**Automatic sorter for 300 mm wafers: product brief**

**Who needs it and why**
- Wafer fabs and wafer makers split, merge, reorder and turn over lots. By hand this costs wafers and adds particles.
- The machine works alone in a cleanroom, with one operator loading it.

**What it must do**
- Hold four carriers of 25 wafers: sealed pods, shipping boxes whose lid the operator removes by hand, and, at one place, open cassettes.
- Keep wafers from sliding out when a box's lid comes off facing the operator.
- Find each wafer's centre and notch, read its mark, and invert it on request.
- Sort at least 250 wafers an hour, aligned and read.

**Wafer care**
- While carrying or inverting, touch only the outer 3 mm. Aligning may touch the middle of the back.
- Air at the wafers: ISO 14644-1 class 2.

**Must fit**
- Carriers 505 mm apart, their seating plane at 900 ±10 mm (SEMI E15.1); full carrier 9 kg.
- SEMI E57 pins, E62 pod doors, M1 wafers, E84 vehicle link.
- 230 V, 16 A; air at 5 to 6 bar; vacuum −80 kPa; nitrogen.

**Limits**
- 2900 mm wide and 2300 mm deep, doors shut.
- 1300 kg, on a raised floor.
- Room at 20 to 25 °C; wiped weekly with diluted alcohol.

**Safety and service**
- A hand among the carriers stops them; sorting inside continues.
- Finger gaps under moving carriers: 25 mm (ISO 13854).
- One loading place can be exchanged without dismantling its neighbours.

**Business**
- 20 machines a year; build cost up to €160,000.
- We weld, fold, machine and assemble in a clean hall. Suppliers cover castings, mouldings, extrusions, technical ceramics, electronics, coatings and motion parts.

**Design reasoning**

## What the brief asks in numbers

- 250 wafers an hour leave 3600 / 250 = 14.4 s for each wafer.
- The outer carriers stand 3 × 505 = 1515 mm apart.
- A carrier's 25 slots span 240 mm, from 944 to 1184 mm above the floor.
- Wafers lie 10 mm apart and are 0.775 mm thick, so a hand has 9.2 mm to work in.
- A full carrier is 9 kg, its middle about 216 mm above the tilt axis. Leaning 20° it asks for 9 × 9.81 × 0.216 × sin 20° = 6.5 N m.

## Four carriers, one robot

| Question | Option | Result |
|---|---|---|
| Reaching four ports | Fixed robot in the middle | To enter an outer port straight, the wrist must stand 803 mm from the axis. That needs links of 402 mm and a driven wrist. Rejected |
| | Two fixed robots | Doubles reducers, servos and hands, and adds a hand-over. Rejected on cost |
| | **One robot on a track** | Links of 200 mm; the wrist is geared by belts |
| Aligner and flipper | Beside the ports | The flipper's jaws need about 380 mm: 2632 + 380 = 3012 mm wide, over the limit |
| | **Behind the track** | No added width |
| Controls | Bay behind the cabinet | Adds 330 mm: 2068 + 330 = 2398 mm deep, over the limit |
| | **Bay under the aligner and flipper** | No added depth |
| Holding a wafer | Vacuum pads | Pads large enough to seal well touch inside the outer 3 mm |
| | Moving edge clamp | Puts a mechanism on the hand |
| | **Air jets and four rim pads** | No moving part at the wafer |

The track travels 1560 mm, 22 mm beyond each outer port. Its longest run takes about 1560 / 800 = 2 s, plus starting and stopping. A linear motor drives it, and hydraulic buffers end the travel.

The robot's axis is 598 mm from a docked wafer. The arm reaches 330 + 2 × 200 × cos 25° = 692 mm and folds to 130 mm. The lift of 300 mm takes a wafer's underside from 897 to 1197 mm, which covers the top slot and 3 mm of hover.

## A hand that fits between wafers

The hand is two bonded alumina plates, 2.5 mm together. With pads and stops it is 3.45 mm high. The lower plate closes air channels in the upper one. Jets spin air in three cups, and the low pressure draws the wafer onto four dissipative PEEK pads. The pads begin at a radius of 148 mm, so they touch the outer 2 mm of a centred wafer.

## Opening a box towards the operator

Each port's stage docks, turns and tilts.

- **Dock, 110 mm.** A box's corner sweeps a radius of 255 mm. Docked, the axis is only 166 mm from the port plate; undocked it is 276 mm away, which leaves 21 mm.
- **Turn, 180°.** A stepper and a 5:1 belt turn a hollow spindle, through which the stage's leads and hoses pass.
- **Tilt, 20°.** Gravity then pushes each wafer inwards with sin 20° = 0.34 of its weight. A crank roller in a fork drives both ways. The drive is rated at 12 N m, which leaves 5.5 N m for the stage's own weight. On the first stage the adapter adds to it; its moment is to be worked out before release.

For pods, suction cups hold the door and two keys turn its latches. The port door draws back 50 mm and sinks 350 mm while a sensor maps the slots. At 5 bar the 20 mm cylinder pushes with 314 mm² × 0.5 N/mm² = 157 N.

Open cassettes sit on a hooded adapter screwed to the first stage.

## Air down, dust down

Three ULPA units deliver 2940 m³/h through 1.82 m² of filter face, or 0.45 m/s. The air leaves through slots in the floor. The robot's motors lie below the wafer, and a fan draws air into the robot's body past its mast.

## Hands outside, robot inside

There are two safety zones. Stop buttons and door locks cut the robot and the ports. The sensors over the loading side cut only the ports' motors and air. A turning carrier crosses the sensor's field, so that stretch is blanked for at most 4 s, after all dock, drop and tilt motors are dead. The turn can then push with 2.7 N m / 0.255 m = 11 N at the carrier's corner.

## Twenty machines, eighty ports

At these numbers moulds and press tools don't repay themselves. Housings are therefore folded sheet, and precise pieces are milled from plate. Closed stainless tubes suit weekly wiping better than open slotted profiles, so slotted profile is used only for the outside guard.

| Family | Material | Process and what it asks |
|---|---|---|
| Posts, rails | Stainless 304 tube, walls 3 to 5 mm | Sawn, drilled, welded; closed tubes need vents |
| Skins, doors, pedestal covers, slot plates | 304 sheet, mostly 1.5 mm | Laser cut, bent; open corners |
| Port plates, stages, links, track bed | Aluminium 6061-T6 | Milled, anodised; port plates and doors painted |
| Spindles, keys, elbow shaft | Stainless 303 | Turned or milled |
| Coupling pins, tilt shaft, crank | Stainless 420 | Turned or milled |
| Hand blade and sole | Alumina | Fired, ground flat |
| Hand pads, chuck, jaw pads | Dissipative PEEK | Turned |
| Guard bars | Aluminium 6063-T6 | Sawn profile |
| Guard pane, door window | Dissipative polycarbonate | Routed |
| Adapter hood | Aluminium 5052 | Laser cut, bent, welded |

Bought: guides, ball screws, motors, strain wave reducers, bearings, belts, filter units, sensors, valves, safety controller, feet and castors.

## Order of assembly

1. Weld, pickle and polish the frame; fit its feet and the floors.
2. Fit the track. Bolt the sled on before any magnets are there, then fit each half of the magnet way with the sled at the other end.
3. Build the robot from its base up and bring it in.
4. Fit the controls, then the bench with aligner and flipper.
5. Build each port on the bench. Stand it on the frame's ledge and its own foot, and bolt it on.
6. Fit ceiling, filters, doors and guard; wire and pipe; close the skins.
7. Fit the adapter, teach the stations and count particles.

## Check against the brief

| Target | Verdict |
|---|---|
| Four carriers, 505 mm pitch, plane at 900 mm | Met: the pins of all four stages rise from a plane at 900 mm, the one that E15.1 measures; the feet set the height. The adapter holds a cassette's foot at 922 mm, so that its first wafer lies at 922 + 22 = 944 mm, as a pod's does at 900 + 44 mm. Neighbouring boxes must turn one after the other, as their corners sweep 2 × 255 = 510 mm |
| Pods, boxes, cassettes | Provided for; trials with each carrier to be done |
| Wafers stay in when the lid comes off | The 20° lean provides for it; to be tested with each box, as a lid may drag on the wafers |
| Align, read, invert | Stations fitted; accuracy to be tested |
| 250 wafers an hour | Not shown: the cycle of four reaches a wafer, with aligning and reading, is to be summed against 14.4 s, then tested |
| Outer 3 mm only | Met on the hand: 2 mm, about 2.3 mm with the wafer off centre. The jaws hold the edge |
| ISO class 2 | To be tested |
| 2900 × 2300 mm | Met: 2632 mm with the keyboard level, 2068 mm deep |
| 1300 kg | Met by estimate: the pieces and wire add up to about 1150 kg; to be weighed. The load on the worst foot is still to be worked out, and the buyer to be asked what the raised floor bears there. Making the side and rear skins, about 9 m², 3 mm thick would add 110 kg, most of the margin |
| SEMI interfaces | Drawn to size; the vehicle link is to be tested |
| 230 V, 16 A | Not shown: the loads add up to 2 + 4.5 + 5 = 11.5 A, but the rated maximum of 3.5 kW is 15.2 A only at a power factor of 1, and passes 16 A below 0.95. The real factor is to be worked in, or the drives' power limited |
| Air, vacuum, nitrogen | Connected; air is regulated to 5 bar; where the site gives only 5, less arrives, and the cylinders' forces are to be worked out for that. Flow to be tested |
| 20 to 25 °C, alcohol | Over 5 °C the aluminium track bed outgrows the steel frame by 1960 × 5 × 6 × 10⁻⁶ = 0.06 mm; the hand takes wafers 1.2 mm off. Mostly stainless and anodised surfaces; wiping to be tested, above all on the acrylic and polycarbonate |
| Hand stops carriers, sorting continues | Met except for the blanked turn, limited to 11 N; to be validated. The controller stops this turn as soon as its motor's encoder lags, so that a touched hand stops the carrier too; the lag is to be set by trial |
| 25 mm finger gaps | Over the pedestal at full tilt the drawn sizes leave 26 mm under the stage and 25.1 mm under the adapter, without tolerances; 0.1° more tilt takes 0.3 mm from the adapter's. These are to be added up, and the adapter's stage must tilt less: at 19° it keeps 28 mm. Missed at the ends of the slot in the pedestal's top, where the spindle's neck still closes to 2 mm. A plate that travels with the saddle shuts the slot from below; one on top would take from the 26 mm. A slot of 164 mm and a stroke of 110 mm ask for 164 + 110 = 274 mm; the plate is 290 mm long. Its top lies 5 mm under the pedestal's. Until the low step this leaves at the slot's ends has been tried with a test finger, only the sensors count as protection there |
| Port exchange | Met, with the machine stopped: gases pass from port to port. Eight screws hold each port, and 505 − 440 = 65 mm stay between the plates |
| €160,000 | Not costed; the parts list is to be priced before release. One robot, folded covers and four like ports serve it |

Trade-offs I accept:

- Pods are never tilted; turned and leaning, a full-size one would meet the port door.
- The cassette port moves only with its hood shut. Under the first wafer the hand passes the guides by 5 mm and the hood's rim by 4 mm.
- The arm's air hose twists by up to 560° a metre and bears 600°. It needs a life test.
- The 24 V supply gives 36 of its 40 A with everything on.
- With screws there are about 1660 pieces, which makes assembly long.

design.py (build123d, millimetres) builds the pieces and their assembly, and ends with product, the parts list, where each made piece names the folder of its shop programs. Its other words: bodies: what moves as one, the first standing still; joins: how the copies of a body hold; joints: a tree, each at 0 in the pose drawn; loops: pins that close a linkage; couples: gears, screws, belts and cables; cables: drawn only; order: each copy with the way it comes from, and how far; show: about six seconds of the product at work; yearly: how many are made in a year; spec: the ratings, loads, sizes and flows of such a product; drives: what moves each axis; tools: tool points with their payload; harnesses: wires and cables with their ends, holds and runs, cut to length. Part 1 of 11:

FILE: design.py
"""Automatic sorter for 300 mm wafers: a clean cabinet with a tracked robot, an aligner and a flipper behind four turning, tilting load ports.

Each piece is built about the origin of its module: cabinet, port, stage, robot, link, station or bought unit.
"""
import math
from collections import namedtuple

from build123d import *


UP, DOWN, LEFT, RIGHT, FRONT, BACK = (0, 0, 1), (0, 0, -1), (-1, 0, 0), (1, 0, 0), (0, -1, 0), (0, 1, 0)
CUT = Mode.SUBTRACT


def pm(half, middle=0):
    """The two places that lie half to each side of middle."""
    return (middle - half, middle + half)


def grid(*axes):
    """Every point with one of the given values on each axis."""
    xs, ys, zs = (a if isinstance(a, (tuple, list)) else (a,) for a in axes)
    return [(x, y, z) for x in xs for y in ys for z in zs]


def row(count, pitch, middle=0):
    return [middle + (k - (count - 1) / 2) * pitch for k in range(count)]


def polar(radius, angle):
    return (radius * math.cos(math.radians(angle)), radius * math.sin(math.radians(angle)))


def circle_of(count, diameter, z, start=45):
    return [(*polar(diameter / 2, start + 360 * k / count), z) for k in range(count)]


def seat(at, up=UP, along=None):
    """The place of a unit: its origin at `at`, its z along `up`, its x along `along`."""
    return Plane(at, x_dir=along or (BACK if abs(up[0]) > 0.9 else RIGHT), z_dir=up).location


def point(place, at):
    return tuple(round(v, 4) for v in (place * Pos(*at)).position)


def heading(place, way):
    return tuple(round(v, 6) for v in (place * Pos(*way)).position - place.position)


class Screws(namedtuple("Screws", "d length grip way heads kind", defaults=["Cap"])):
    """A pattern of like screws: thread, length, what they pass before the thread begins, the way they go in, and where their heads bear."""

    def on(self, *places):
        return self._replace(way=heading(places[0], self.way), heads=[point(p, h) for p in places for h in self.heads])

    @property
    def mouths(self):
        return [tuple(Vector(head) + Vector(self.way) * self.grip) for head in self.heads]


class Socket(namedtuple("Socket", "by size mouths out row", defaults=[None])):
    """Where a bought unit is connected: by what, each mouth's diameter and depth (or width, height and depth), their places, the way out, and the way the pins count."""

    def only(self, *numbers):
        return self._replace(mouths=[self.mouths[k - 1] for k in numbers])


class Tie(namedtuple("Tie", "at out along")):
    """Where a bundle is held to a face: the place, the way out of the face, and the way the bundle runs."""

    def off(self, gap):
        return tuple(Vector(self.at) + Vector(self.out) * gap)


# ---- Standard parts
SHEET, BRACKET_T = 1.5, 2
REAR_SHEET = 1.2  # the chamber's rear skin, which carries nothing
PRESS, KNURL_PRESS, BUSH_PRESS, SEAT_PRESS = 0.03, 0.04, 0.04, 0.01  # interference of pins, of pulleys on a knurl, of bushes, and of bearing rings
HUB_PLAY = 0.04  # of a broached hub on a D shaft
BUSH_PLAY = 0.03  # off a journal that runs in a composite bush (f7), whose bore closes as it is pressed in
Thread = namedtuple("Thread", "pitch clear coarse head key")
METRIC = {3: Thread(0.5, 3.4, 3.6, 5.5, 2.5), 4: Thread(0.7, 4.5, 4.8, 7, 3), 5: Thread(0.8, 5.5, 5.8, 8.5, 4), 6: Thread(1, 6.6, 7, 10, 5), 8: Thread(1.25, 9, 10, 13, 6),
          10: Thread(1.5, 11, 12, 16, 8), 12: Thread(1.75, 13.5, 14.5, 18, 10), 16: Thread(2, 17.5, 18.5, 24, 14)}
BUTTON_HEAD = {3: (5.7, 1.65, 2), 4: (7.6, 2.2, 2.5), 5: (9.5, 2.75, 3), 6: (10.5, 3.3, 4)}  # across, high, key
Guide = namedtuple("Guide", "width high waist screw hole head sink top gap block_w block_l steel_l bx by thread deep")
GUIDE_15 = Guide(15, 15, 11, 4, 4.5, 7.5, 5.3, 28, 4.3, 34, 61.4, 39.4, 26, 26, 4, 5)
GUIDE_15_SHORT = Guide(15, 12.5, 11, 4, 4.5, 7.5, 5.3, 24, 4.5, 34, 40.1, 23.1, 0, 26, 4, 5)  # low, with one row of two screws
GUIDE_20 = Guide(20, 17.5, 14.6, 5, 6, 9.5, 8.5, 30, 4.6, 44, 57.3, 31.9, 0, 32, 5, 6)  # short carriages, used in pairs on each rail
Bearing = namedtuple("Bearing", "bore outside width split")
BEARING_6000, BEARING_6006, BEARING_6805 = Bearing(10, 26, 8, 15), Bearing(30, 55, 13, 38), Bearing(25, 37, 7, 28.8)
Motor = namedtuple("Motor", "side length pilot boss shaft out")
NEMA_17, NEMA_17_LONG, NEMA_23 = Motor(42.3, 40, 22, 2, 8, 150), Motor(42.3, 70, 22, 2, 5, 24), Motor(56.4, 100, 38.1, 1.6, 12, 556)
SERVO_40, SERVO_60 = Motor(40, 82, 30, 2.5, 8, 25), Motor(60, 136, 50, 3, 14, 30)
NEMA_17_HOLES, NEMA_23_HOLES = 31, 47.1
FLAT, GEARED_FLAT = 0.5, 1  # depth of the flat on a motor's shaft, and on a gearbox's
VANE_D, VANE_L, VANE_SHAFT, VANE_OUT = 42, 29, 6, 9  # air vane actuator, size 20
VANE_SCREWS = Screws(4, 35, VANE_L, UP, grid(pm(16), 0, -VANE_L))
KEY_HUB, KEY_SET_SCREW = 14, Screws(3, 4, 0, LEFT, [(VANE_SHAFT / 2 - FLAT + 4, 0, 5)], "Set")
HOOK_SCREW, MAPPER_ARM_SCREW = (Screws(3, 10, grip, DOWN, [(0, 0, VANE_OUT + grip)]) for grip in (6, 5))  # into the shaft's tapped end
M5_PORT, LEAD_OUT, MOTOR_PLUG = (5, 3), (4, 1), (13.5, 7.5, 6.5)
VANE_SIDE_PORTS, VANE_END_PORTS = Socket("fitting", M5_PORT, grid(pm(5.5), -VANE_D / 2, (-9, -20)), FRONT), Socket("fitting", M5_PORT, grid(0, pm(8), -VANE_L), DOWN)  # three to each chamber; spare ones are plugged
VANE_LEAD = Socket("lead", LEAD_OUT, [(VANE_D / 2, 0, -VANE_L / 2)], RIGHT, UP)  # of its two end switches
BUTTON_PLUG, BUTTON_L = (10.4, 5, 5), 24
SENSOR_BEZEL, SENSOR_SUNK = 14.5, 2  # a pod sensor is drawn up against its bezel, which lies flush
BUTTON_SOCKET, SENSOR_LEAD = Socket("JST PH 4", BUTTON_PLUG, [(0, 0, -BUTTON_L)], DOWN, RIGHT), Socket("lead", LEAD_OUT, [(0, 0, -35)], DOWN, RIGHT)
Hinge = namedtuple("Hinge", "length wing leaf knuckle swing holes")
LEAD_IN = 0.5  # chamfer on seats and shaft ends
CHIP_ROOM = 2  # under a blind broached socket
TIE_HOLE, TIE_PITCH, TIE_GROOVE = 5.5, 12, (7, 2)  # for a cable tie in plate: two holes, and the groove's width and depth
TIE_BRIDGE, TIE_MOUNT = (28, 4, 5), (19, 5)  # in sheet: length, width and height; on a skin: side and height
BELT_W, BELT_BACK = 9, 1.5
HTD, GT = 3, 2  # belt pitches


def pulley_d(teeth, pitch=HTD):
    """Over the teeth: the belt's cords lie 0.127 pitches further out."""
    return round(teeth * pitch / math.pi - 0.254 * pitch, 2)


def journal(bearing):
    return bearing.bore + SEAT_PRESS


def rail_screws(guide, count, pitch, length):
    floor = guide.high - guide.sink
    return Screws(guide.screw, length, floor, DOWN, grid(row(count, pitch), 0, floor))


def carriage_holes(guide, over=0):
    return grid(pm(guide.bx / 2) if guide.bx else 0, pm(guide.by / 2), guide.top + over)


def carriage_screws(guide, length):
    grip = length - guide.deep + 1
    return Screws(guide.thread, length, grip, DOWN, carriage_holes(guide, grip))


def hinge_screws(hinge, side, length):
    return Screws(3, length, hinge.leaf, LEFT, grid(hinge.leaf - hinge.knuckle / 2, side * (hinge.wing - 6), pm(hinge.holes / 2)), "Button")


def stepper_screws(grip):
    return Screws(3, grip + 4, grip, DOWN, grid(pm(NEMA_17_HOLES / 2), pm(NEMA_17_HOLES / 2), grip))


# ---- Cabinet: origin on the floor, under the middle of its front
HALF_W, DEPTH, BASE_Z, ROOF_Z = 1210, 1480, 110, 1845
TUBE, WALL, TUBE_R = 50, 3, 5
TAP_WALL, MOUNT_WALL, MOUNT_R = 4, 5, 8  # of the tubes that are tapped M4, and of those that carry ports, track and guard
FRAME_TOP = ROOF_Z - SHEET
CORNER_X, INNER_X, CORNER_R = 1100, 1130, 10
FRONT_POST_YS, MID_POST_YS, REAR_POST_YS = (0, 80), (612, 732), (1400, DEPTH)
FLOOR_Z, SILL_Z, BENCH_Z, CEILING_Z = BASE_Z + TUBE, 572, 822, 1538  # tops of the rails
HEADER_Z, MULLION_W, BOW_Z, BOW_APEX, BOW_R = 1398, 110, 1434, -72, 560
MID_RAIL_YS, REAR_RAIL_YS = (760, 810), (DEPTH - TUBE, DEPTH)
SLEEPER_XS, BAY_SLEEPER_XS, JOIST_XS = row(4, 620), pm(620), pm(370)
OUTER_JOIST_X = 1035  # under the outer fan filters' edges and the ceiling's seams
TRACK_Y, BED_HALF_L, BED_HALF_W, BED_UNDER, BED_TOP = 420, 980, 140, FLOOR_Z - 1, 185
BED_SEAT_YS = (TRACK_Y - BED_HALF_W, TRACK_Y + BED_HALF_W + 2)
BENCH_TOP, CEILING_T = BENCH_Z + 8, 2
FILTER_SIZE, FILTER_XS, FILTER_Y = (575, 1175, 300), row(3, 740), DEPTH / 2
FOOT_BLOCK, FOOT_BLOCK_T, FOOT_X, CASTOR_X = 80, 15, 1170, 1060
FOOT_SPOTS = grid(pm(FOOT_X), (40, sum(MID_POST_YS) / 2, DEPTH - 40), 0) + grid(SLEEPER_XS[1:3], TRACK_Y, 0)
CASTOR_SPOTS = grid(pm(CASTOR_X), (40, DEPTH - 40), 0)
# Leads that move pass bushes or collars; the grommets in the holes of fixed, sheathed leads are left out
VENT, LEAD_HOLE = 3, 25  # in closed tubes, and into the posts
CABLE_COLLAR, M3_COLLAR, M4_COLLAR = (40, 3), (3, 1.2), (4, 1.5)  # drawn from sheet: bore and height
SIDE_WAY_X, ROBOT_WAY_X, PORT_WAY_Y, WAY_Z = 1030, -250, 90, 220  # where cables and hoses run
PARTITION_Y, POST_WAY_X, IONIZER_WAY_Z = MID_RAIL_YS[0] + 5, 1150, 1430
PARTITION_WAYS = grid((*pm(SIDE_WAY_X), ROBOT_WAY_X), PARTITION_Y + SHEET, WAY_Z) + [(SIDE_WAY_X, PARTITION_Y + SHEET, WAY_Z + 100)]
FLOOR_SLOTS = ((145, 70), (230, 70), (700, 100))  # rows and lengths of the slots by which the clean air leaves
FRONT_TIES = grid(row(7, 252.5, -5), PORT_WAY_Y, FLOOR_Z + SHEET)  # two to each port's pitch
HOSE_TIES = [(x + 30 * (-1) ** k, y - 16, z) for k, (x, y, z) in enumerate(FRONT_TIES[1:])]  # two from each port to the next
SIDE_TIES = grid(pm(SIDE_WAY_X), row(3, -220, 440), FLOOR_Z + SHEET)
BAY_TIES, SERVICE_TIES = grid((*pm(SIDE_WAY_X), ROBOT_WAY_X), (1030, 890), FLOOR_Z + SHEET), grid(row(3, -180, -400), 1330, FLOOR_Z + SHEET)
BENCH_EYES = grid(pm(1050), (860, 1380), BENCH_TOP)  # M10 for eye bolts
ALIGNER_AT, FLIPPER_AT = Pos(-400, 980, 0), Pos(400, 980, 0)
ALIGNER_SCREWS = Screws(5, 14, 8, DOWN, grid(pm(62), (-40, 210), BENCH_TOP + 8))
FLIPPER_SCREWS = Screws(6, 20, 12, DOWN, grid(pm(30), (300, 340), BENCH_TOP + 12))
BED_SCREWS = Screws(5, 25, 18, DOWN, grid(SLEEPER_XS, pm(65, TRACK_Y), BED_UNDER + 18))
FLOOR_SCREWS = Screws(4, 8, SHEET, DOWN, grid(SLEEPER_XS, 160, FLOOR_Z + SHEET), "Button")
PARTITION_FOOT_SCREWS = Screws(4, 10, 2 * SHEET, DOWN, grid(pm(800), MID_RAIL_YS[1] - 16, FLOOR_Z + 2 * SHEET), "Button")
PARTITION_HEAD_SCREWS = Screws(4, 8, SHEET, UP, grid(pm(800), MID_RAIL_YS[1] - 16, BENCH_Z - TUBE - SHEET), "Button")
CONTROL_Y, CONTROL_HALF, CONTROL_T = 1150, 900, 2
CONTROL_FOOT_SCREWS = Screws(4, 8, CONTROL_T + SHEET, DOWN, grid(BAY_SLEEPER_XS, CONTROL_Y + 30, FLOOR_Z + SHEET + CONTROL_T), "Button")
CONTROL_HEAD_SCREWS = Screws(4, 12, 8, DOWN, grid(BAY_SLEEPER_XS, CONTROL_Y + 30, BENCH_TOP), "Button")
BENCH_SCREWS = Screws(4, 12, 8, DOWN, grid(pm(800), (sum(MID_RAIL_YS) / 2, sum(REAR_RAIL_YS) / 2), BENCH_TOP), "Button")
CEILING_SCREWS = Screws(4, 8, CEILING_T, DOWN, grid(JOIST_XS, (100, DEPTH - 100), CEILING_Z + CEILING_T), "Button")
IONIZER_AT, IONIZER_SIZE = Pos(0, 240, CEILING_Z - TUBE), (2020, 32, 70)
IONIZER_SCREWS = Screws(4, 8, 2, UP, grid(JOIST_XS, 26, -2), "Button")
TOP_SCREW_XS = row(3, 1000)
ROOF_SCREWS = Screws(4, 8, SHEET, DOWN, grid(TOP_SCREW_XS, DEPTH - TUBE / 2, ROOF_Z), "Button")
BOW_SCREWS = Screws(4, 10, 2 * SHEET, DOWN, grid(TOP_SCREW_XS, TUBE / 2, ROOF_Z + SHEET), "Button")
FILLER_XS, FILLER_SCREW_X = (979.5, 1099), 1052.5
SERVICE_HALF, SERVICE_T, REAR_SPLIT_Z = 120, 4, BENCH_Z - TUBE / 2
REAR_SCREW_XS = (180, 1070)
SERVICE_SCREWS = Screws(4, 10, SERVICE_T, FRONT, grid(0, DEPTH + SERVICE_T, (BASE_Z + 25, REAR_SPLIT_Z - 12)), "Button")
ISOLATOR_AT, GLAND_AT, BULKHEADS = (0, DEPTH + SERVICE_T, 660), (0, DEPTH + SERVICE_T, 230), grid(row(3, 60), DEPTH + SERVICE_T, 380)
ISOLATOR_SEAT, ISOLATOR_SCREWS, DEVICE_HOLE = seat(ISOLATOR_AT, BACK), Screws(4, 10, 6, DOWN, [(-24, -24, 6), (24, 24, 6)], "Button"), 22.5
LEFT_PANELS = (((30, 670), (50, 645)), ((674, 1460), (700, 1440)))  # from and to, and their screws' rows

# Operator's end
DOOR_DEEP, PANEL_GAP, CONSOLE_Z = 22, 2, 548
LONG_BEND_R = 5  # inside the folds of doors, partition and control plate
CONSOLE_YS, SERVICE_DOOR_YS = (FRONT_POST_YS[1] + PANEL_GAP, MID_POST_YS[0] - PANEL_GAP), (MID_POST_YS[1] + PANEL_GAP, REAR_POST_YS[0] - PANEL_GAP)
DOOR_HINGE = Hinge(70, 30, 4, 14, 170, 0)
DOOR_HINGE_SCREWS = Screws(4, 8, DOOR_HINGE.leaf, LEFT, grid(DOOR_HINGE.leaf - DOOR_HINGE.knuckle / 2, -21, pm(22)), "Button")  # in slots, by which the door's gaps are set
CONSOLE_SWING = 149  # until the keyboard's housing meets the post
CONSOLE_HINGES = [seat(at, UP) for at in grid(HALF_W + DOOR_HINGE.knuckle / 2, CONSOLE_YS[0] - PANEL_GAP / 2, (657, 1258, 1733))]
SERVICE_HINGES = [seat(at, DOWN) for at in grid(HALF_W + DOOR_HINGE.knuckle / 2, SERVICE_DOOR_YS[1] + PANEL_GAP / 2, (600, 1048, 1388, 1724))]
WINDOW_YS, WINDOW_ZS, HANDLE_Y, HANDLE_ZS = (920, 1250), (1222, 1562), 775, (1300, 1396)
HANDLE_SCREWS = Screws(4, 10, SHEET, RIGHT, grid(HALF_W - SHEET, HANDLE_Y, HANDLE_ZS), "Button")
MONITOR_YS, MONITOR_ZS, MONITOR_T = (142, 512), (1168, 1512), 18
BEZEL, SCREEN_XS = (22, 35), (HALF_W + MONITOR_T - 4, HALF_W + MONITOR_T - 2)
SCREEN_ROOM = 0.5  # round the edge of the bonded glass
MONITOR_SCREWS = Screws(4, 10, SHEET, RIGHT, grid(HALF_W - SHEET, pm(50, sum(MONITOR_YS) / 2), pm(50, sum(MONITOR_ZS) / 2)), "Button")  # VESA 100
TRAY_YS, TRAY_ZS, TRAY_X, TRAY_DEEP, TRAY_AXIS_Z = (156, 540), (724, 908), HALF_W + 4, 36, 916
TRAY_HINGE_W, TRAY_HINGE_L, TRAY_HINGE_OFF, TRAY_SWING = 14, 160, 10, 90  # a locking bracket at each side; its axis stands so far off the door
TRAY_SEATS = grid(HALF_W + TRAY_HINGE_OFF, (TRAY_YS[0] - TRAY_HINGE_W / 2, TRAY_YS[1] + TRAY_HINGE_W / 2), TRAY_AXIS_Z)
TRAY_FOOT_SCREWS = Screws(4, 8, SHEET, RIGHT, grid(-TRAY_HINGE_OFF - SHEET, 0, (-10, -115)), "Button")  # from inside the door
TRAY_SCREWS = TRAY_FOOT_SCREWS.on(*(Pos(*at) for at in TRAY_SEATS))
HOUSING_XS, HOUSING_YS, HOUSING_ZS = (HALF_W + 3, HALF_W + 48), (TRAY_YS[0] - 22, TRAY_YS[1] + 22), (718, 921)  # it covers the tray and both brackets
TRAY_ARM_DEEP, TRAY_BUTTON_Z = HOUSING_XS[1] - SHEET - HALF_W - TRAY_HINGE_OFF, 25 - TRAY_HINGE_L
TRAY_ARM_SCREWS = Screws(3, 6, SHEET, LEFT, grid(TRAY_ARM_DEEP + SHEET, 0, (-20, -105)), "Button")
HOUSING_SCREWS = TRAY_ARM_SCREWS.on(*(Pos(*at) for at in TRAY_SEATS))
LEDGE_T, LEDGE_ZS = 10, (892, 917)
LEDGE_SCREWS = Screws(3, 6, SHEET, RIGHT, grid(HOUSING_XS[1] - SHEET, pm(140, sum(TRAY_YS) / 2), sum(LEDGE_ZS) / 2), "Button")
KEYBOARD_YS, KEYBOARD_ZS, KEY_FIELD, KEY_PITCH = (162, 444), (732, 884), (14, 6), (18, 20)
KEYS_Y, KEYS_Z = 300, 805
TRACKBALL_Y, TRACKBALL_HALF, TRACKBALL_ZS, BALL_Z = 490, 34, (748, 884), 852
KEYBOARD_LEADS, LEAD_BUSH = (450, 866), 40
KEYBOARD_SCREWS = Screws(3, 8, SHEET, RIGHT, grid(TRAY_X - SHEET, (200, 410, TRACKBALL_Y), 810), "Button")
PANEL_PULL, PANEL_LOCK, PEG_YS = (HALF_W, 348, 397), (HALF_W, 346, 465), (160, 532)
PANEL_PULL_SIZE, PEG_HOLE = (58, 112), 6.8
POST_Y, STRIP_T = sum(MID_POST_YS) / 2, 1
POST_STOP, POST_BUTTONS = (HALF_W, POST_Y, 1430), grid(HALF_W, POST_Y, row(4, 52, 1280))
POST_STOP_SEAT, STOP_SCREWS = seat(POST_STOP, RIGHT), Screws(4, 8, 3, DOWN, grid(pm(27), 0, 3), "Button")
VENT_SCREWS = Screws(6, 10, 0, LEFT, grid(HALF_W, POST_Y, (130, 400, 1550, 1820)), "Button")  # they close the holes through which the welded post is vented and rinsed
SCANNER_Z, SCANNER_X, SHELF_T = 985, 1312, 4
SCANNER_SHELF_SCREWS = Screws(4, 10, SHELF_T, LEFT, grid(HALF_W + SHELF_T, pm(30, POST_Y), SCANNER_Z - 28), "Button")
CRADLE_SCREWS = Screws(4, 12, SHELF_T, UP, grid(pm(40, SCANNER_X), POST_Y, SCANNER_Z - SHELF_T), "Button")
INTERLOCK_Z, LOW_INTERLOCK_Z, PANEL_INTERLOCK_Z, INTERLOCK_SIZE = 1400, 450, 225, (36, 110, 24)
INTERLOCK_X = HALF_W - DOOR_DEEP - INTERLOCK_SIZE[0] / 2
INTERLOCKS = [seat((INTERLOCK_X, y, z), out, RIGHT) for y, z, out in ((MID_POST_YS[0], INTERLOCK_Z, FRONT), (MID_POST_YS[1], INTERLOCK_Z, BACK), (MID_POST_YS[1], LOW_INTERLOCK_Z, BACK),
                                                                      (MID_POST_YS[0], PANEL_INTERLOCK_Z, FRONT))]  # console door, head and foot of the service door, access panel
STIFFENER_YS, STIFFENER_ZS, STIFFENER_DEEP = (790, 830), (BASE_Z + 10, CEILING_Z - 8), 20
INTERLOCK_SCREWS = Screws(4, 20, 13, DOWN, grid(0, pm(30), 13))
ARMATURE_PAD_T, ARMATURE_PAD_ZS = 8, (9, INTERLOCK_SIZE[2])  # welded inside the door, so that no screw of a guard lock can be reached from outside
ARMATURE_SEAT_X = HALF_W - SHEET - ARMATURE_PAD_T - INTERLOCK_X
ARMATURE_SCREWS = Screws(4, 12, 6, RIGHT, grid(ARMATURE_SEAT_X - 6, pm(40), sum(ARMATURE_PAD_ZS) / 2))

# Side guard, camera and tower
PROFILE, PROFILE_BORE, GUARD_X, GUARD_Y, GUARD_ZS, PANE_T, PANE_PLAY, SLOT_DEEP = 30, 5, 1128, -466, (655, 1433), 6, 0.5, 9
GUARD_SCREWS, GUARD_WAY_Z = Screws(6, 20, 14, BACK, grid(GUARD_X, -14, (740, 1350))), GUARD_ZS[0] + PROFILE / 2
GUSSET_T, GUSSET_W, GUSSET_L = 5, 80, 130
POST_VENTS = grid(1168, 0, (1050, 1375))
END_SENSOR, END_SENSOR_SIZE = seat((-1135, 0, 1075), FRONT), (32, 594, 30)
END_SENSOR_SCREWS = Screws(4, 10, 4, DOWN, grid(0, pm(END_SENSOR_SIZE[1] / 2 + 8), 4), "Button")
COLUMN_XS, COLUMN_YS, COLUMN_ZS = (1028, GUARD_X - PROFILE / 2), (-476, -420), (742, 1408)
COLUMN_SLIT_ZS = pm(157, sum(COLUMN_ZS) / 2)
COLUMN_SCREWS = Screws(5, 20, SHEET + SLOT_DEEP, RIGHT, grid(COLUMN_XS[1] - SHEET, GUARD_Y + PROFILE / 2, (770, 1362)), "Button")
AREA_SENSOR_SCREWS = Screws(4, 10, SHEET, BACK, grid(1062, COLUMN_YS[0], (800, 1350)), "Button")
STOP_BOX, STOP_BOX_BEVEL = ((GUARD_X + PROFILE / 2, 1207), (-436, -312), (660, 806)), 20
STOP_BOX_SCREWS = Screws(5, 25, 6 + SLOT_DEEP, LEFT, grid(STOP_BOX[0][0] + 6, (-410, -335), GUARD_ZS[0] + PROFILE / 2))
DOME_AT, DOME_WAY_Y = (1152, -58, 1850), 30
DOME_SCREWS = Screws(3, 8, 3, DOWN, grid(pm(25, DOME_AT[0]), 30, ROOF_Z + 3), "Button")
TOWER_AT, TOWER_D, TOWER_LAMP_Z, TOWER_LAMP = (-1172, 40, ROOF_Z), 42, 290, 39
TOWER_SCREWS = Screws(3, 8, 4, DOWN, circle_of(3, 44, 4, 90), "Button")


def filler_screws(side):
    return Screws(6, 10, SHEET, BACK, grid(side * FILLER_SCREW_X, -SHEET, (227, 1335)), "Button")


def rear_screws(upper, side=1):
    skin = REAR_SHEET if upper else SHEET
    return Screws(4, 8, skin, FRONT, grid([side * x for x in REAR_SCREW_XS], DEPTH + skin, (REAR_SPLIT_Z + 12, FRAME_TOP - 25) if upper else (BASE_Z + 25, REAR_SPLIT_Z - 12)), "Button")


def left_screws(k):
    return Screws(4, 8, SHEET, RIGHT, grid(-HALF_W - SHEET, LEFT_PANELS[k][1], row(3, 800, (BASE_Z + FRAME_TOP) / 2)), "Button")


def guard_face(way, proud):
    """The height of a face so far outside the rail that screws enter this way."""
    return GUARD_ZS[0] - proud if way == UP else GUARD_ZS[1] + proud


def guard_corner_screws(way):
    return Screws(6, 40, PROFILE - SLOT_DEEP, way, [(GUARD_X, GUARD_Y + PROFILE / 2, guard_face(way, -SLOT_DEEP))])


def gusset_screws(way):
    """One through the rail into the rear upright, and one into the rail's core."""
    return [Screws(6, length, GUSSET_T + passed, way, [(GUARD_X, y, guard_face(way, GUSSET_T))], "Button") for length, passed, y in ((50, PROFILE, -PROFILE / 2), (25, SLOT_DEEP, PROFILE / 2 - GUSSET_L))]


# ---- Load port: origin on the floor, in the middle of its seat on the frame
def end_switches(actuator):
    return ["+24V", f"{actuator}_HOME", f"{actuator}_OUT"]


def seating_nets(k):
    return ["+24V", "GND", f"SEATED{k}"]


PORT_PITCH, LOAD_Z = 505, 900  # SEMI E15.1
PORT_XS = row(4, PORT_PITCH)
PORT_POSES = ((0, 0), (0, 0), (180, 14), (0, 0))
ADAPTER_PORT, BOX_PORTS = 1, (2, 3)
PORT_W, PORT_T, PORT_ZS = 440, 12, (110, 1430)
PORT_SCREWS = Screws(6, 20, PORT_T, BACK, grid(pm(210), -PORT_T, (227, 550, 980, 1335)), "Button")
DOOR_W, DOOR_H, DOOR_Z, DOOR_R, DOOR_GAP = 365, 307, LOAD_Z + 166.5, 20, 2  # SEMI E62
DOOR_BACK_Y, DOOR_WALL, DOOR_BOSS_Y = 42, 10, 4
KEY_XS, DOOR_PINS = pm(129), [(70, -PORT_T, LOAD_Z + 271.5), (-70, -PORT_T, LOAD_Z + 61.5)]  # SEMI E62
DOOR_CUPS = [(-x, y, z) for x, y, z in DOOR_PINS]
POD_SENSOR, DOOR_INLET, PIN_SEAT = (126, -PORT_T, 1149), (32, 26, DOOR_Z - DOOR_H / 2), 6
RELIEF_W, RELIEF_DEEP = 15, 2  # a docked carrier's rim stays clear of the plate, and the chamber's air flows out between them
EDGE_SLOTS, EDGE_SLOT = grid(pm(210), -PORT_T, 1228), (7, 46)
PORT_LEDGE_T = 5
JUT_SENSOR, JUT_SIZE, JUT_SUNK = seat((0, 0, 1246), BACK, LEFT), (28, 16, 9), 2  # it looks down behind the opening for a wafer that has slid out, and between the tines for the edge of each wafer that the hand draws
LAMP_XS, LAMP_ZS, LAMP_COUNT, LAMP_PITCH, LAMP_DEEP = (-84, 156), (1256, 1290), 8, 28, 8.5
LAMP_X, LAMP_Z, LAMP_WINDOW_T, BOARD_T = sum(LAMP_XS) / 2, sum(LAMP_ZS) / 2, 2, 1.6
LAMP_SCREWS = Screws(3, 5, BOARD_T, BACK, grid(pm(110, LAMP_X), LAMP_DEEP - PORT_T - BOARD_T, LAMP_Z), "Button")
LOAD_BUTTON, BUZZER = (-124, -PORT_T, LAMP_Z), (126, 1305)
PORT_BOARD_AT, PORT_BOARD_SIZE, PORT_VALVES = (112, -PORT_T, 480), (130, 130), seat((112, -PORT_T, 320), FRONT)
PORT_BOARD = seat(PORT_BOARD_AT, FRONT)
PORT_BOARD_SCREWS = Screws(3, 8, BOARD_T, DOWN, grid(0, pm(PORT_BOARD_SIZE[1] / 2 - 5), BOARD_T), "Button")
PORT_VALVE_SCREWS = Screws(4, 10, 4, DOWN, grid(pm(56), 0, 4))
PORT_MOTORS, COIL_ENDS, ENCODER_BUS = ("DROP", "DOCK", "TURN", "TILT"), ("A2", "A1", "B1", "B2"), ["+5V", "GND", "ENC_A", "ENC_B"]
BRAKE_NETS = {"DROP": ["VB", "BRAKE"], "TILT": ["VB", "BRAKE"], "TURN": ["VT", "TURN_BRAKE"]}  # spring brakes on their motors' supplies: they close when the safety relay cuts these
HOOD_NETS = ["HOOD_1", "HOOD_2", "HOOD_LOCK"]
PORT_SOLENOIDS, LAMP_BUS = ["PULL", "KEYS", "MAPPER", "CUPS", "CLAMP", "PURGE", "RELEASE", "DUMP"], ["+3V3", "GND", "LAMP_DATA", "LAMP_CLOCK", "LAMP_LATCH"]
PORT_SOCKETS = {"J1": ["+24V_IN", "+24V_SAFE", "+24V_TURN", "HOOD_1", "CAN_H", "GND", "GND", "HOOD_LOCK", "HOOD_2", "CAN_L"],  # the port board's sockets, pin by pin
                **{f"J{k}": [f"{motor}_{end}" for end in COIL_ENDS] + ENCODER_BUS + BRAKE_NETS.get(motor, []) for k, motor in enumerate(PORT_MOTORS, 2)},
                "J6": [*PORT_SOLENOIDS, "+24V", "VB"],  # the dump valve's coil hangs on the motors' supply, behind the brakes' fuse of 1 A
                "J7": LAMP_BUS + ["+24V", "LOAD", "LOAD_LAMP", "+24V", "GND", "JUT"], "J8": ["+24V", "GND", "POD", "+24V", "GND", "MAP"], "J9": [*seating_nets(1), *end_switches("CLAMP")],
                "J10": ["+24V", "GND", "LINK_A", "LINK_B", "+24V", "CALL", "+24V", "MODE", "MODE_LAMP"],
                "J11": [net for actuator in ("PULL", "LEFT_KEY", "RIGHT_KEY", "MAPPER") for net in end_switches(actuator)],
                "J12": [*seating_nets(2), *seating_nets(3), "+24V", "GND", *HOOD_NETS]}

# Pedestal
PEDESTAL_X, PEDESTAL_ZS, NOSE_Y, NOSE_R, SEAM_Y = 200, (112, 790), -522, 72, -376
TOE_Y, TOE_Z, CHIN_Z = -425, 318, 405
COVER_TAB, CAP_LAP, CAP_TOP = 3, 10, PEDESTAL_ZS[1] - SHEET  # the covers' tops lie in a groove of the port plate and on the nose's cap
CHEEK_T, CHEEK_Y = 10, -415
CHEEK_X = PEDESTAL_X - SHEET - CHEEK_T / 2
SOLE_ZS, DECK_ZS, DECK_YS = (113, 125), (660, 672), (-400, -30)
PORT_FOOT, PORT_CASTORS = (0, -385), grid(pm(140), -375, SOLE_ZS[0])
LATCH_SIZE, LATCH_Z = (54, 60), 276
LINK_Z, LINK_SIZE = 713, (70, 22, 24)  # optical link to a vehicle, SEMI E84
LINK_COLLAR = (11, 6)  # its socket stands through the nose and keeps the lead off the sheet
LINK_SCREWS = Screws(3, 8, SHEET, FRONT, grid(pm(26), NOSE_Y + SHEET, LINK_Z), "Button")
CALL_BUTTON, MODE_KEY = (0, NOSE_Y, 758), (58, NOSE_Y, 762)
CHEEK_SCREWS = Screws(5, 16, 6, FRONT, grid(pm(CHEEK_X), 6 - PORT_T, (175, 610)))
DECK_SCREWS = Screws(5, 20, 12, DOWN, grid(pm(CHEEK_X), (-340, -70), DECK_ZS[1]))
SOLE_SCREWS = Screws(5, 20, 12, UP, grid(pm(CHEEK_X), (-340, -70), SOLE_ZS[0]))
COVER_SPOTS, NOSE_SPOTS = ((-195, 145), (-195, 640)), ((-392, 385), (-392, 640))


def skin_screws(spots, side):
    return Screws(4, 10, SHEET, (-side, 0, 0), [(side * PEDESTAL_X, y, z) for y, z in spots], "Button")


# Door drive
DOOR_DROP, DOOR_PULL, DOOR_LEAD = 350, 50, 10
DROP_RAIL_L, PULL_RAIL_L = 420, 120
DROP_RAIL, DROP_CARRIAGE = (seat((-50, -PORT_T, z), FRONT, UP) for z in (425, 600))
SHELF_ZS, BEAM_ZS, BEAM_X = (570, 582), (610, 636), 19
PULL_RAIL, PULL_CARRIAGE = (seat((0, y, SHELF_ZS[1]), UP, BACK) for y in (-110, -135))
DROP_RAIL_SCREWS, PULL_RAIL_SCREWS = rail_screws(GUIDE_15, 3, 180, 20), rail_screws(GUIDE_15, 2, 60, 20)
DROP_CARRIAGE_SCREWS, PULL_CARRIAGE_SCREWS = carriage_screws(GUIDE_15, 16).on(DROP_CARRIAGE), carriage_screws(GUIDE_15, 25).on(PULL_CARRIAGE)
DROP_SCREW_AT, STEADY_SEAT = (-110, -90), 12
DROP_MOTOR = seat((*DROP_SCREW_AT, DECK_ZS[1]), DOWN)
DROP_MOTOR_SCREWS = Screws(4, 16, 5, UP, grid(pm(NEMA_23_HOLES / 2), pm(NEMA_23_HOLES / 2), -5))
DROP_NUT_Z = DECK_ZS[1] - SHELF_ZS[1]
DROP_NUT_SCREWS = Screws(4, 20, 10, UP, grid(0, pm(16), DROP_NUT_Z - 10))
BEAM_Y, UPSTAND_YS = -166, (-186, -174)
PULL_CYLINDER = seat((0, UPSTAND_YS[0], sum(BEAM_ZS) / 2), BACK)
PULL_CYLINDER_L = 87
PULL_CYLINDER_SCREWS = Screws(4, 90, 81, UP, [(-11, -11, -81), (11, 11, -81)])
POST_T, POST_REBATE, POST_TOP = 25, 13, 1080  # the post stands on the beam by its rebate's shoulder, which keeps the door upright
POST_YS = (DOOR_BACK_Y + SHEET, DOOR_BACK_Y + SHEET + POST_T)
BEAM_END = POST_YS[0] + POST_REBATE
POST_TIES = [Tie((x, POST_YS[0], z), FRONT, UP) for x, z in ((0, 720), (20, 830))]
BEAM_SCREWS = Screws(6, 25, POST_T - POST_REBATE, FRONT, grid(pm(11), POST_YS[1], sum(BEAM_ZS) / 2))
POST_SCREWS = Screws(6, 25, 12 + SHEET, FRONT, grid(0, POST_YS[0] + 12, (940, 1060)))
DOOR_BACK_SCREWS = Screws(3, 8, SHEET, FRONT, grid(pm((DOOR_W - DOOR_WALL) / 2), POST_YS[0], DOOR_Z + 110), "Button")  # the post clamps the lower half
MAPPER = seat((-135, 19, DOOR_Z + DOOR_H / 2 - DOOR_WALL))
MAPPER_L, MAPPER_SWING = 90, 55  # the head reads from 38 off, and passes any wafer that hasn't reached the protrusion sensor's beam by 10
MAPPER_SCREWS = Screws(3, 16, 10, DOWN, grid(pm(10, MAPPER_L - 15), 0, 27))
KEY_SEATS = [seat((x, DOOR_BOSS_Y, DOOR_Z), FRONT) for x in KEY_XS]

# Stage: origin on the floor under the wafers' axis
STAGE_Y, DOCK_STROKE, DOCK_LEAD, CARRIER_FACE = -288, 110, 8, 166  # the stroke lets a carrier turn clear of the port plate
STAGE_HALF, STAGE_R, STAGE_T, SKIRT_Z = 128, 16, 10, 838
STAGE_UNDER = LOAD_Z - STAGE_T
SKIRT_TAIL_Z, SKIRT_RISE_YS = 861, (-108, -62)  # at full tilt the skirt stays 25 over the pedestal, a finger's room to ISO 13854
COUPLING_PINS = [(-115, 80, LOAD_Z), (115, 80, LOAD_Z), (0, -120, LOAD_Z)]  # SEMI E57
PURGE_NOZZLES, ADAPTER_WAY = grid(pm(92), -88, LOAD_Z), (50, -102, LOAD_Z)
SEATING_SENSORS = [*grid(pm(80), 20, LOAD_Z), (24, -100, LOAD_Z)]  # one by each pin
CLAMP_XS, CLAMP_Y, CLAMP_Z = (-12, -4), 50, 868  # the hook swings up from under the stage
CLAMP, LIP_Y, LIP_TOP = seat((CLAMP_XS[0], CLAMP_Y, CLAMP_Z), RIGHT), CLAMP_Y - 6, LOAD_Z + 8
HOOK_T, HOOK_NOSE, HOOK_BITE = 6, 11, 0.04
CLAMP_SWING, CLAMP_OVERTRAVEL = 90, 5  # to a true lip, and on to the vane's own stop: it stalls on any lip from 1 high to 1 low, and holds it down with 27 to 39 N
DOCK_RAIL_L, DOCK_RAIL_X = 180, 90
DOCK_RAILS = [seat((x, STAGE_Y + DOCK_STROKE / 2, DECK_ZS[1]), UP, BACK) for x in pm(DOCK_RAIL_X)]
DOCK_CARRIAGES = [seat((x, 0, DECK_ZS[1]), UP, BACK) for x in pm(DOCK_RAIL_X)]
DOCK_RAIL_SCREWS, DOCK_CARRIAGE_SCREWS = rail_screws(GUIDE_15_SHORT, 2, 120, 16), carriage_screws(GUIDE_15_SHORT, 20).on(*DOCK_CARRIAGES)
DOCK_SCREW_X, DOCK_SCREW_Z, DOCK_MOTOR_Y, DOCK_LUG_YS = 140, 727, -345, (-40, -30)
DOCK_MOTOR = seat((DOCK_SCREW_X, DOCK_MOTOR_Y, DOCK_SCREW_Z), BACK)
DOCK_NUT_Z = STAGE_Y + DOCK_LUG_YS[0] - DOCK_MOTOR_Y
DOCK_NUT_SCREWS = Screws(3, 14, 10, DOWN, grid(pm(8), 0, DOCK_NUT_Z + 10))
DOCK_BRACKET_SCREWS = Screws(5, 20, 12, UP, grid(pm(14, DOCK_SCREW_X), DOCK_MOTOR_Y + 5, DECK_ZS[0]))
SADDLE_ZS, SPINDLE_ZS, SPINDLE_BORE, NECK_D, BOSS_TOP = (700, 712), (678, 798), 18, 50, 750
SLOT_PLATE_HALF, SLOT_PLATE_TOP = DOCK_STROKE + NECK_D / 2 + 10, PEDESTAL_ZS[1] - 5  # it laps the slot's ends by 8, and passes 2 under the nose's cap
SLOT_PLATE_SCREWS = Screws(4, 8, SHEET, DOWN, grid(pm(50), pm(12), SADDLE_ZS[1] + SHEET), "Button")
TURN_TEETH, TURN_CENTRES, TURN_BELT_Z = (80, 16), 71.5, 679
TURN_MOTOR = seat((0, -TURN_CENTRES, SADDLE_ZS[0] + 4), DOWN)
TURN_PINION = seat((0, -TURN_CENTRES, TURN_BELT_Z - 1))
DOG_W, DOG_R, DOG_PLAY, TURN_STOP_XS, TURN_STOP_Z = 10, 36, 0.5, (32, 48), 691  # a dog on the pulley meets a lug of the saddle one degree past each end
TURN_SET_SCREW = Screws(4, 8, 0, LEFT, [(BEARING_6006.bore / 2 - FLAT + 8, 0, 694)], "Set")
YOKE_SCREWS, YOKE_SPIGOT, YOKE_WAY_TOP, BUSH_SEAT = Screws(5, 20, 12, DOWN, grid(0, pm(19.5), SPINDLE_ZS[1] + 12)), 24, 840, 14
TILT_Z, TILT_RANGE, TILT_SHAFT, YOKE_X, LUG_XS = 850, 20, 12, 29.9, (31, 45)
CRANK_Y, CRANK_Z, CRANK_R, FORK_Z, FORK_XS, ROLLER_D = 75, 866, 16, 878, (16, 24), 12
TILT_MOTOR = seat((LUG_XS[1], CRANK_Y, CRANK_Z), LEFT)
TILT_MOTOR_SCREWS = Screws(3, 12, 8, DOWN, circle_of(4, 28, 8))
CRANK_SET_SCREW, CRANK_SHAFT = Screws(3, 5, 0, RIGHT, [(GEARED_FLAT - 9, 0, 16)], "Set"), 8
LUG_SCREWS = Screws(4, 12, 5, DOWN, grid(-38, pm(10), STAGE_UNDER + 5))
TILT_BRACKET_SCREWS = Screws(4, 12, 5, DOWN, grid(38, (-10, 35), STAGE_UNDER + 5))

# Sockets and ties of a port
DROP_SOCKET, TILT_SOCKET, TURN_SOCKET = (Socket("Micro-Fit 2x5", (16.5, *MOTOR_PLUG[1:]), [at], out, BACK)
                                         for at, out in (((NEMA_23.side / 2, 0, -60), RIGHT), ((-NEMA_17.side / 2, 0, -68), LEFT), ((NEMA_17.side / 2, 0, -38), RIGHT)))
DOCK_SOCKET = Socket("Micro-Fit 2x4", MOTOR_PLUG, [(0, 0, -NEMA_17.length)], DOWN, BACK)
VALVE_PITCH, VALVE_BASE = 11, (96, 56, 22)
VALVE_OUTLETS = Socket("fitting", (4, 8), grid(row(len(PORT_SOLENOIDS), VALVE_PITCH), VALVE_BASE[1] / 2, (8, 16)), BACK)
STAGE_HOSE = 2  # it bears 900 degrees of twist a metre, and the spindle gives it 680
DOOR_OUTLETS, STAGE_OUTLETS = VALVE_OUTLETS.only(*range(1, 9)), VALVE_OUTLETS.only(*range(9, 13))._replace(size=(STAGE_HOSE, 8))
VALVE_INLETS, VALVE_SOCKET = Socket("fitting", (6, 8), grid(row(3, 14, 8), -VALVE_BASE[1] / 2, (7, 17)), FRONT), Socket("JST XH 10", (28, 6.3, 5.5), [(-VALVE_BASE[0] / 2, 0, 15)], LEFT, BACK)
GASES_IN, GASES_ON = VALVE_INLETS.only(2, 4, 6), VALVE_INLETS.only(1, 3, 5)  # each gas comes in, and goes on to the next port
PULL_PORTS = Socket("fitting", M5_PORT, grid(17.75, 0, (-6, 6 - PULL_CYLINDER_L)), RIGHT)
PULL_SOCKET, JUT_LEAD = Socket("M5 3", (5.2, 5), [(17.75, 0, -PULL_CYLINDER_L / 2)], RIGHT, UP), Socket("lead", LEAD_OUT, [(0, JUT_SIZE[1] / 2, JUT_SIZE[2] / 2)], BACK, RIGHT)
CUP_BARB, NOZZLE_BARB = (Socket("fitting", None, [(0, 0, z)], DOWN) for z in (-18, -22))
MAPPER_SOCKET, MAPPER_LEAD_HOLE = Socket("JST ZH 3", (6.4, 3.8, 3.5), [(MAPPER_L - 32, 0, 21)], LEFT, BACK), (-160, 25, DOOR_Z + DOOR_H / 2)
LINK_SOCKET, LAMP_LEAD_HOLE = Socket("JST GH 4", (6.8, 4.8, 3.5), [(0, NOSE_Y + LINK_COLLAR[1], LINK_Z)], BACK, RIGHT), (176, 0, 385)
LAMP_GROOVE_X, LAMP_GROOVE, LAMP_LEAD_Z = 201.5, (5.5, 5), LAMP_Z + 22  # the lamps' lead lies in the plate's back, shut in by the mullion
LAMP_MOUNTS = [seat(at, BACK, UP) for at in grid((90, -50), 0, LAMP_LEAD_Z)]
TIE_MOUNT_SCREW = Screws(3, 6, 1.5, DOWN, [(6.5, -6.5, 1.5)], "Button")
PORT_INLET, INLET_BEND, PLATE_TIES = (120, 0, WAY_Z), (75, 78, 195), [Tie((x, -PORT_T, 600), FRONT, UP) for x in (110, 165)]
DECK_TIES = [Tie((x, y, DECK_ZS[1]), UP, along) for x, y, along in ((110, -85, FRONT), (176, -200, FRONT), (176, -320, FRONT), (105, -385, LEFT), (25, -105, LEFT))]
STAGE_LOOP_TIE, YOKE_TIE, STAGE_TIE = Tie((150, -165, DECK_ZS[0]), DOWN, FRONT), Tie((SPINDLE_BORE / 2, -39, 827), LEFT, FRONT), Tie((106, -20, STAGE_UNDER), DOWN, BACK)
RIB_Y, RIB_W, RIB_T, RIB_TIE_Z = -200, 20, 6, 410
DOOR_LOOP_TIES = Tie((-RIB_T / 2, RIB_Y, RIB_TIE_Z), LEFT, DOWN), Tie((52, -115, sum(SHELF_ZS) / 2), RIGHT, UP), Tie((0, -35, BEAM_ZS[1]), UP, BACK)  # on cheek, bracket and beam


def skirt_screws(side):
    """The skirt is welded to a ring, which hugs the stage plate."""
    return Screws(3, 8, SHEET, (-side, 0, 0), grid(side * (STAGE_HALF + SHEET), side * 55, LOAD_Z - STAGE_T / 2), "Button")


# ---- Track and robot. Origins on the floor, at mid-travel and on the robot's axis
TRACK_TRAVEL, TRACK_RAIL_L, TRACK_GAUGE, MAGNET_L = 780, 1920, 110, 1728
TRACK_AT, ROBOT_AT = Pos(0, TRACK_Y, 0), Pos(TRACK_TRAVEL, TRACK_Y, 0)
TRACK_RAILS = [Pos(0, y, BED_TOP) for y in pm(TRACK_GAUGE)]
TRACK_CARRIAGES = [Pos(*at) for at in grid(pm(110), pm(TRACK_GAUGE), BED_TOP)]
TRACK_RAIL_SCREWS, TRACK_CARRIAGE_SCREWS = rail_screws(GUIDE_20, 11, 180, 20), carriage_screws(GUIDE_20, 12).on(*TRACK_CARRIAGES)
SLED_HALF, SLED_ZS = 150, (BED_TOP + GUIDE_20.top, BED_TOP + GUIDE_20.top + 12.5)
MAGNET_Z, MAGNET_HALVES = SLED_ZS[0] - 40, [Pos(x, 0, 0) for x in pm(MAGNET_L / 4)]
LEDGE_W, LEDGE_H = 8, 3  # the machined edges that rails and carriages are pushed against
BED_EYES = grid(pm(890), 0, BED_TOP)  # M10 for eye bolts
MAGNET_SCREWS = Screws(5, 12, 3, DOWN, grid(row(8, MAGNET_L / 16), pm(34), MAGNET_Z + 3))  # the coil pulls with 950 N; between two pairs the way rises less than 0.1 of its gap of 0.5
COIL_SCREWS = Screws(5, 12, 6, DOWN, grid(pm(50), pm(25), SLED_ZS[0] + 6))
SCALE_Y, SCALE_T, SCALE_GAP = -79, 0.4, 0.8
SCALE_HEAD_SCREWS = Screws(3, 12, 7, DOWN, grid(pm(14), SCALE_Y, SLED_ZS[0] + 7))
BUFFER_STROKE, BUFFER_COLLAR, BUFFER_THREAD, BUFFER_L = 25, 3, (20, 1.5), 92  # it stops the coasting robot, 13 J, at 1.3 g
BUFFER_X, BUFFER_Z = TRACK_TRAVEL + SLED_HALF + 2 + BUFFER_STROKE + BUFFER_COLLAR, sum(SLED_ZS) / 2
BUFFER_SCREWS = Screws(6, 25, 14, DOWN, grid(BUFFER_X - 26, pm(22), BED_TOP + 14))  # well ahead of the heel, about which a blow tips the block
CHAIN_X, CHAIN_Y, CHAIN_W, CHAIN_LINK, CHAIN_H = -10, 200, 58, 28, 138
CHAIN_ARM_Z = FLOOR_Z + SHEET + CHAIN_H + 1
CHAIN_TIE, CHAIN_ARM_TIE = (CHAIN_X - 60, TRACK_Y + CHAIN_Y, FLOOR_Z + SHEET), (CHAIN_X - 15, CHAIN_Y, CHAIN_ARM_Z)
CHAIN_SCREWS = Screws(3, 6, 2.5, DOWN, grid(CHAIN_X - 20, pm(18, TRACK_Y + CHAIN_Y), FLOOR_Z + SHEET + 2.5), "Button")
CHAIN_ARM_SCREWS = Screws(4, 10, BRACKET_T, FRONT, grid(pm(20, CHAIN_X), SLED_HALF + BRACKET_T, BUFFER_Z), "Button")
CHAIN_END_SCREWS = Screws(3, 8, 4.5, UP, grid(CHAIN_X - 25, pm(18, CHAIN_Y), CHAIN_ARM_Z - 4.5), "Button")
BODY_HALF, BODY_R, PLINTH_ZS, CROWN_ZS = 143.5, 40, (SLED_ZS[1], 239), (722, 737)

PLINTH_SCREWS = Screws(6, 20, PLINTH_ZS[1] - PLINTH_ZS[0], DOWN, [(x, y, PLINTH_ZS[1]) for x, y in ((-75, -120), (75, -120), (125, 45), (-75, 120))])
SPINE_XS = (-130, -110)
SPINE_FOOT_SCREWS = Screws(6, 20, 5, UP, grid(sum(SPINE_XS) / 2, row(3, 55), PLINTH_ZS[1] - 5))
SPINE_HEAD_SCREWS = Screws(6, 20, 8, DOWN, grid(sum(SPINE_XS) / 2, pm(55), CROWN_ZS[0] + 8))
LIFT_STROKE, LIFT_LEAD, LIFT_RAIL_L, LIFT_SCREW_Y, LIFT_CENTRES, LIFT_TEETH = 300, 10, 480, 100, 75, 30
LIFT_RAIL = seat((SPINE_XS[1], 0, 480), RIGHT, UP)
LIFT_CARRIAGES = [seat((SPINE_XS[1], 0, z), RIGHT, UP) for z in (279, 357)]
LIFT_RAIL_SCREWS, LIFT_CARRIAGE_SCREWS = rail_screws(GUIDE_20, 4, 120, 20), carriage_screws(GUIDE_20, 20).on(*LIFT_CARRIAGES)
BRIDGE_ZS, BRIDGE_XS, LIFT_PULLEY_Z = (268, 280), (-42, 120), 247
BRIDGE_SCREWS = Screws(5, 50, BRIDGE_ZS[1] - PLINTH_ZS[1], DOWN, grid((BRIDGE_XS[0] + 6, BRIDGE_XS[1] - 6), LIFT_SCREW_Y, BRIDGE_ZS[1]))
LIFT_SCREW_AT, LIFT_MOTOR = Pos(0, LIFT_SCREW_Y, 0), seat((LIFT_CENTRES, LIFT_SCREW_Y, BRIDGE_ZS[1]), DOWN)
LIFT_MOTOR_SCREWS, BELT_TAKE_UP = Screws(5, 20, 12, DOWN, circle_of(4, 70, 12)), 1.5
SUPPORT_SCREWS, SUPPORT_SEAT = Screws(4, 20, 10, DOWN, circle_of(4, 44, BRIDGE_ZS[1] + 10)), 36.05
SWING_Z, REACH_Z, GEAR_PLATE, GEAR_OUT = 400, 765, 20, 20  # seats of the two reducers, the plates under them, their output faces over them
LIFT_NUT_SCREWS = Screws(5, 20, 10, DOWN, circle_of(4, 38, SWING_Z + 10))
APRON_XS, APRON_HALF, APRON_ZS = (SPINE_XS[1] + GUIDE_20.top, SPINE_XS[1] + GUIDE_20.top + 15), 42, (250, SWING_Z - GEAR_PLATE + 2)
APRON_SCREWS = Screws(6, 25, 11, DOWN, grid(sum(APRON_XS) / 2, row(3, 32), APRON_ZS[1] + 11))
ROBOT_FAN, FAN_SIDE, FAN_T, COVER_HOLE = seat((66, -BODY_HALF - SHEET, 286), FRONT), 60, 25, 54
FAN_SCREWS = Screws(3, 30, FAN_T, DOWN, [(-25, 25, FAN_T), (25, -25, FAN_T)])
GEAR_TEETH, GEAR_CENTRES, GEAR_RATIO, GEAR_BELT_Z, GEAR_SEAT = (60, 30), 42, 50, -47, 64.02
GEAR_MOTOR, GEAR_PINION = Pos(GEAR_CENTRES, 0, -57), Pos(GEAR_CENTRES, 0, GEAR_BELT_Z - 1)
GEAR_CASE_SCREWS = Screws(3, 14, 7, DOWN, circle_of(6, 74, 7, 0))
GEAR_OUT_SCREWS, GEAR_PILOT = Screws(5, 20, 12, DOWN, circle_of(4, 40, GEAR_OUT + 12, 0)), 19  # they hold 59 N m by friction; the pilot centres foot and hub
GEAR_IN_SCREWS = Screws(3, 16, 11, UP, circle_of(3, 25.5, -47.5, 60))
GEAR_IN_D, GEAR_IN_Z, GEAR_IN_LAP = 32, -36.5, 2.5  # the input's flange, its face, and the depth of the recess that centres the pulley on it
GEAR_MOTOR_SCREWS = Screws(4, 10, 5, UP, circle_of(2, 46, -5))
GEAR_SEAT_SCREWS = Screws(5, 50, 37, UP, grid(GEAR_CENTRES + 1, pm(28), -57))
MAST_D, MAST_WALL, MAST_ZS, SWING_RANGE = 150, 5, (SWING_Z + GEAR_OUT, REACH_Z - 5), (-75, 255)
MAST_SCREW_ZS, MAST_SCREW_ANGLES = (MAST_ZS[0] + 6, MAST_ZS[1] - 8), (90, 210, 330)
LINK, ARM_FOLDED, ARM_STRETCHED, HAND_L = 200, 120, 25, 330  # the upper arm's angles from the line of reach; wrist to the wafer's centre
ARM_TEETH = (80, 40)
UPPER_ZS, FORE_ZS, LINK_RS, LINK_WALL, LINK_FLOOR, FORE_LID_T = (801, 836), (843, 872), (48, 34), 5, 8, 3
UPPER_BELT_Z, FORE_BELT_Z, WRIST_TOP, BLADE_Z, BLADE_T, PAD_T, PAD_HIGH = 805, 857, 880, 894, 2.5, 1, 0.45
SHOULDER_SCREWS = Screws(4, 12, 5, DOWN, circle_of(4, 116, REACH_Z + 5))
HUB_SCREWS = Screws(5, 14, 3.5, DOWN, circle_of(4, 40, UPPER_ZS[1] - 4.5))
UPPER_LID_SCREWS = Screws(4, 12, 4, UP, grid((80, 150), 0, UPPER_ZS[0] - 4), "Button")
ELBOW_POST_SCREWS = Screws(3, 8, 4, UP, circle_of(2, 28, UPPER_ZS[0] - 8, 90), "Button")
ELBOW_SCREWS = Screws(3, 10, 4.5, DOWN, circle_of(4, 45, FORE_ZS[0] + 4.5))
FORE_LID_SCREWS = Screws(3, 8, FORE_LID_T, DOWN, grid((50, 125), 0, FORE_ZS[1] + FORE_LID_T), "Button")
WRIST_SCREWS = Screws(3, 16, 10, DOWN, circle_of(4, 47, WRIST_TOP + 10))
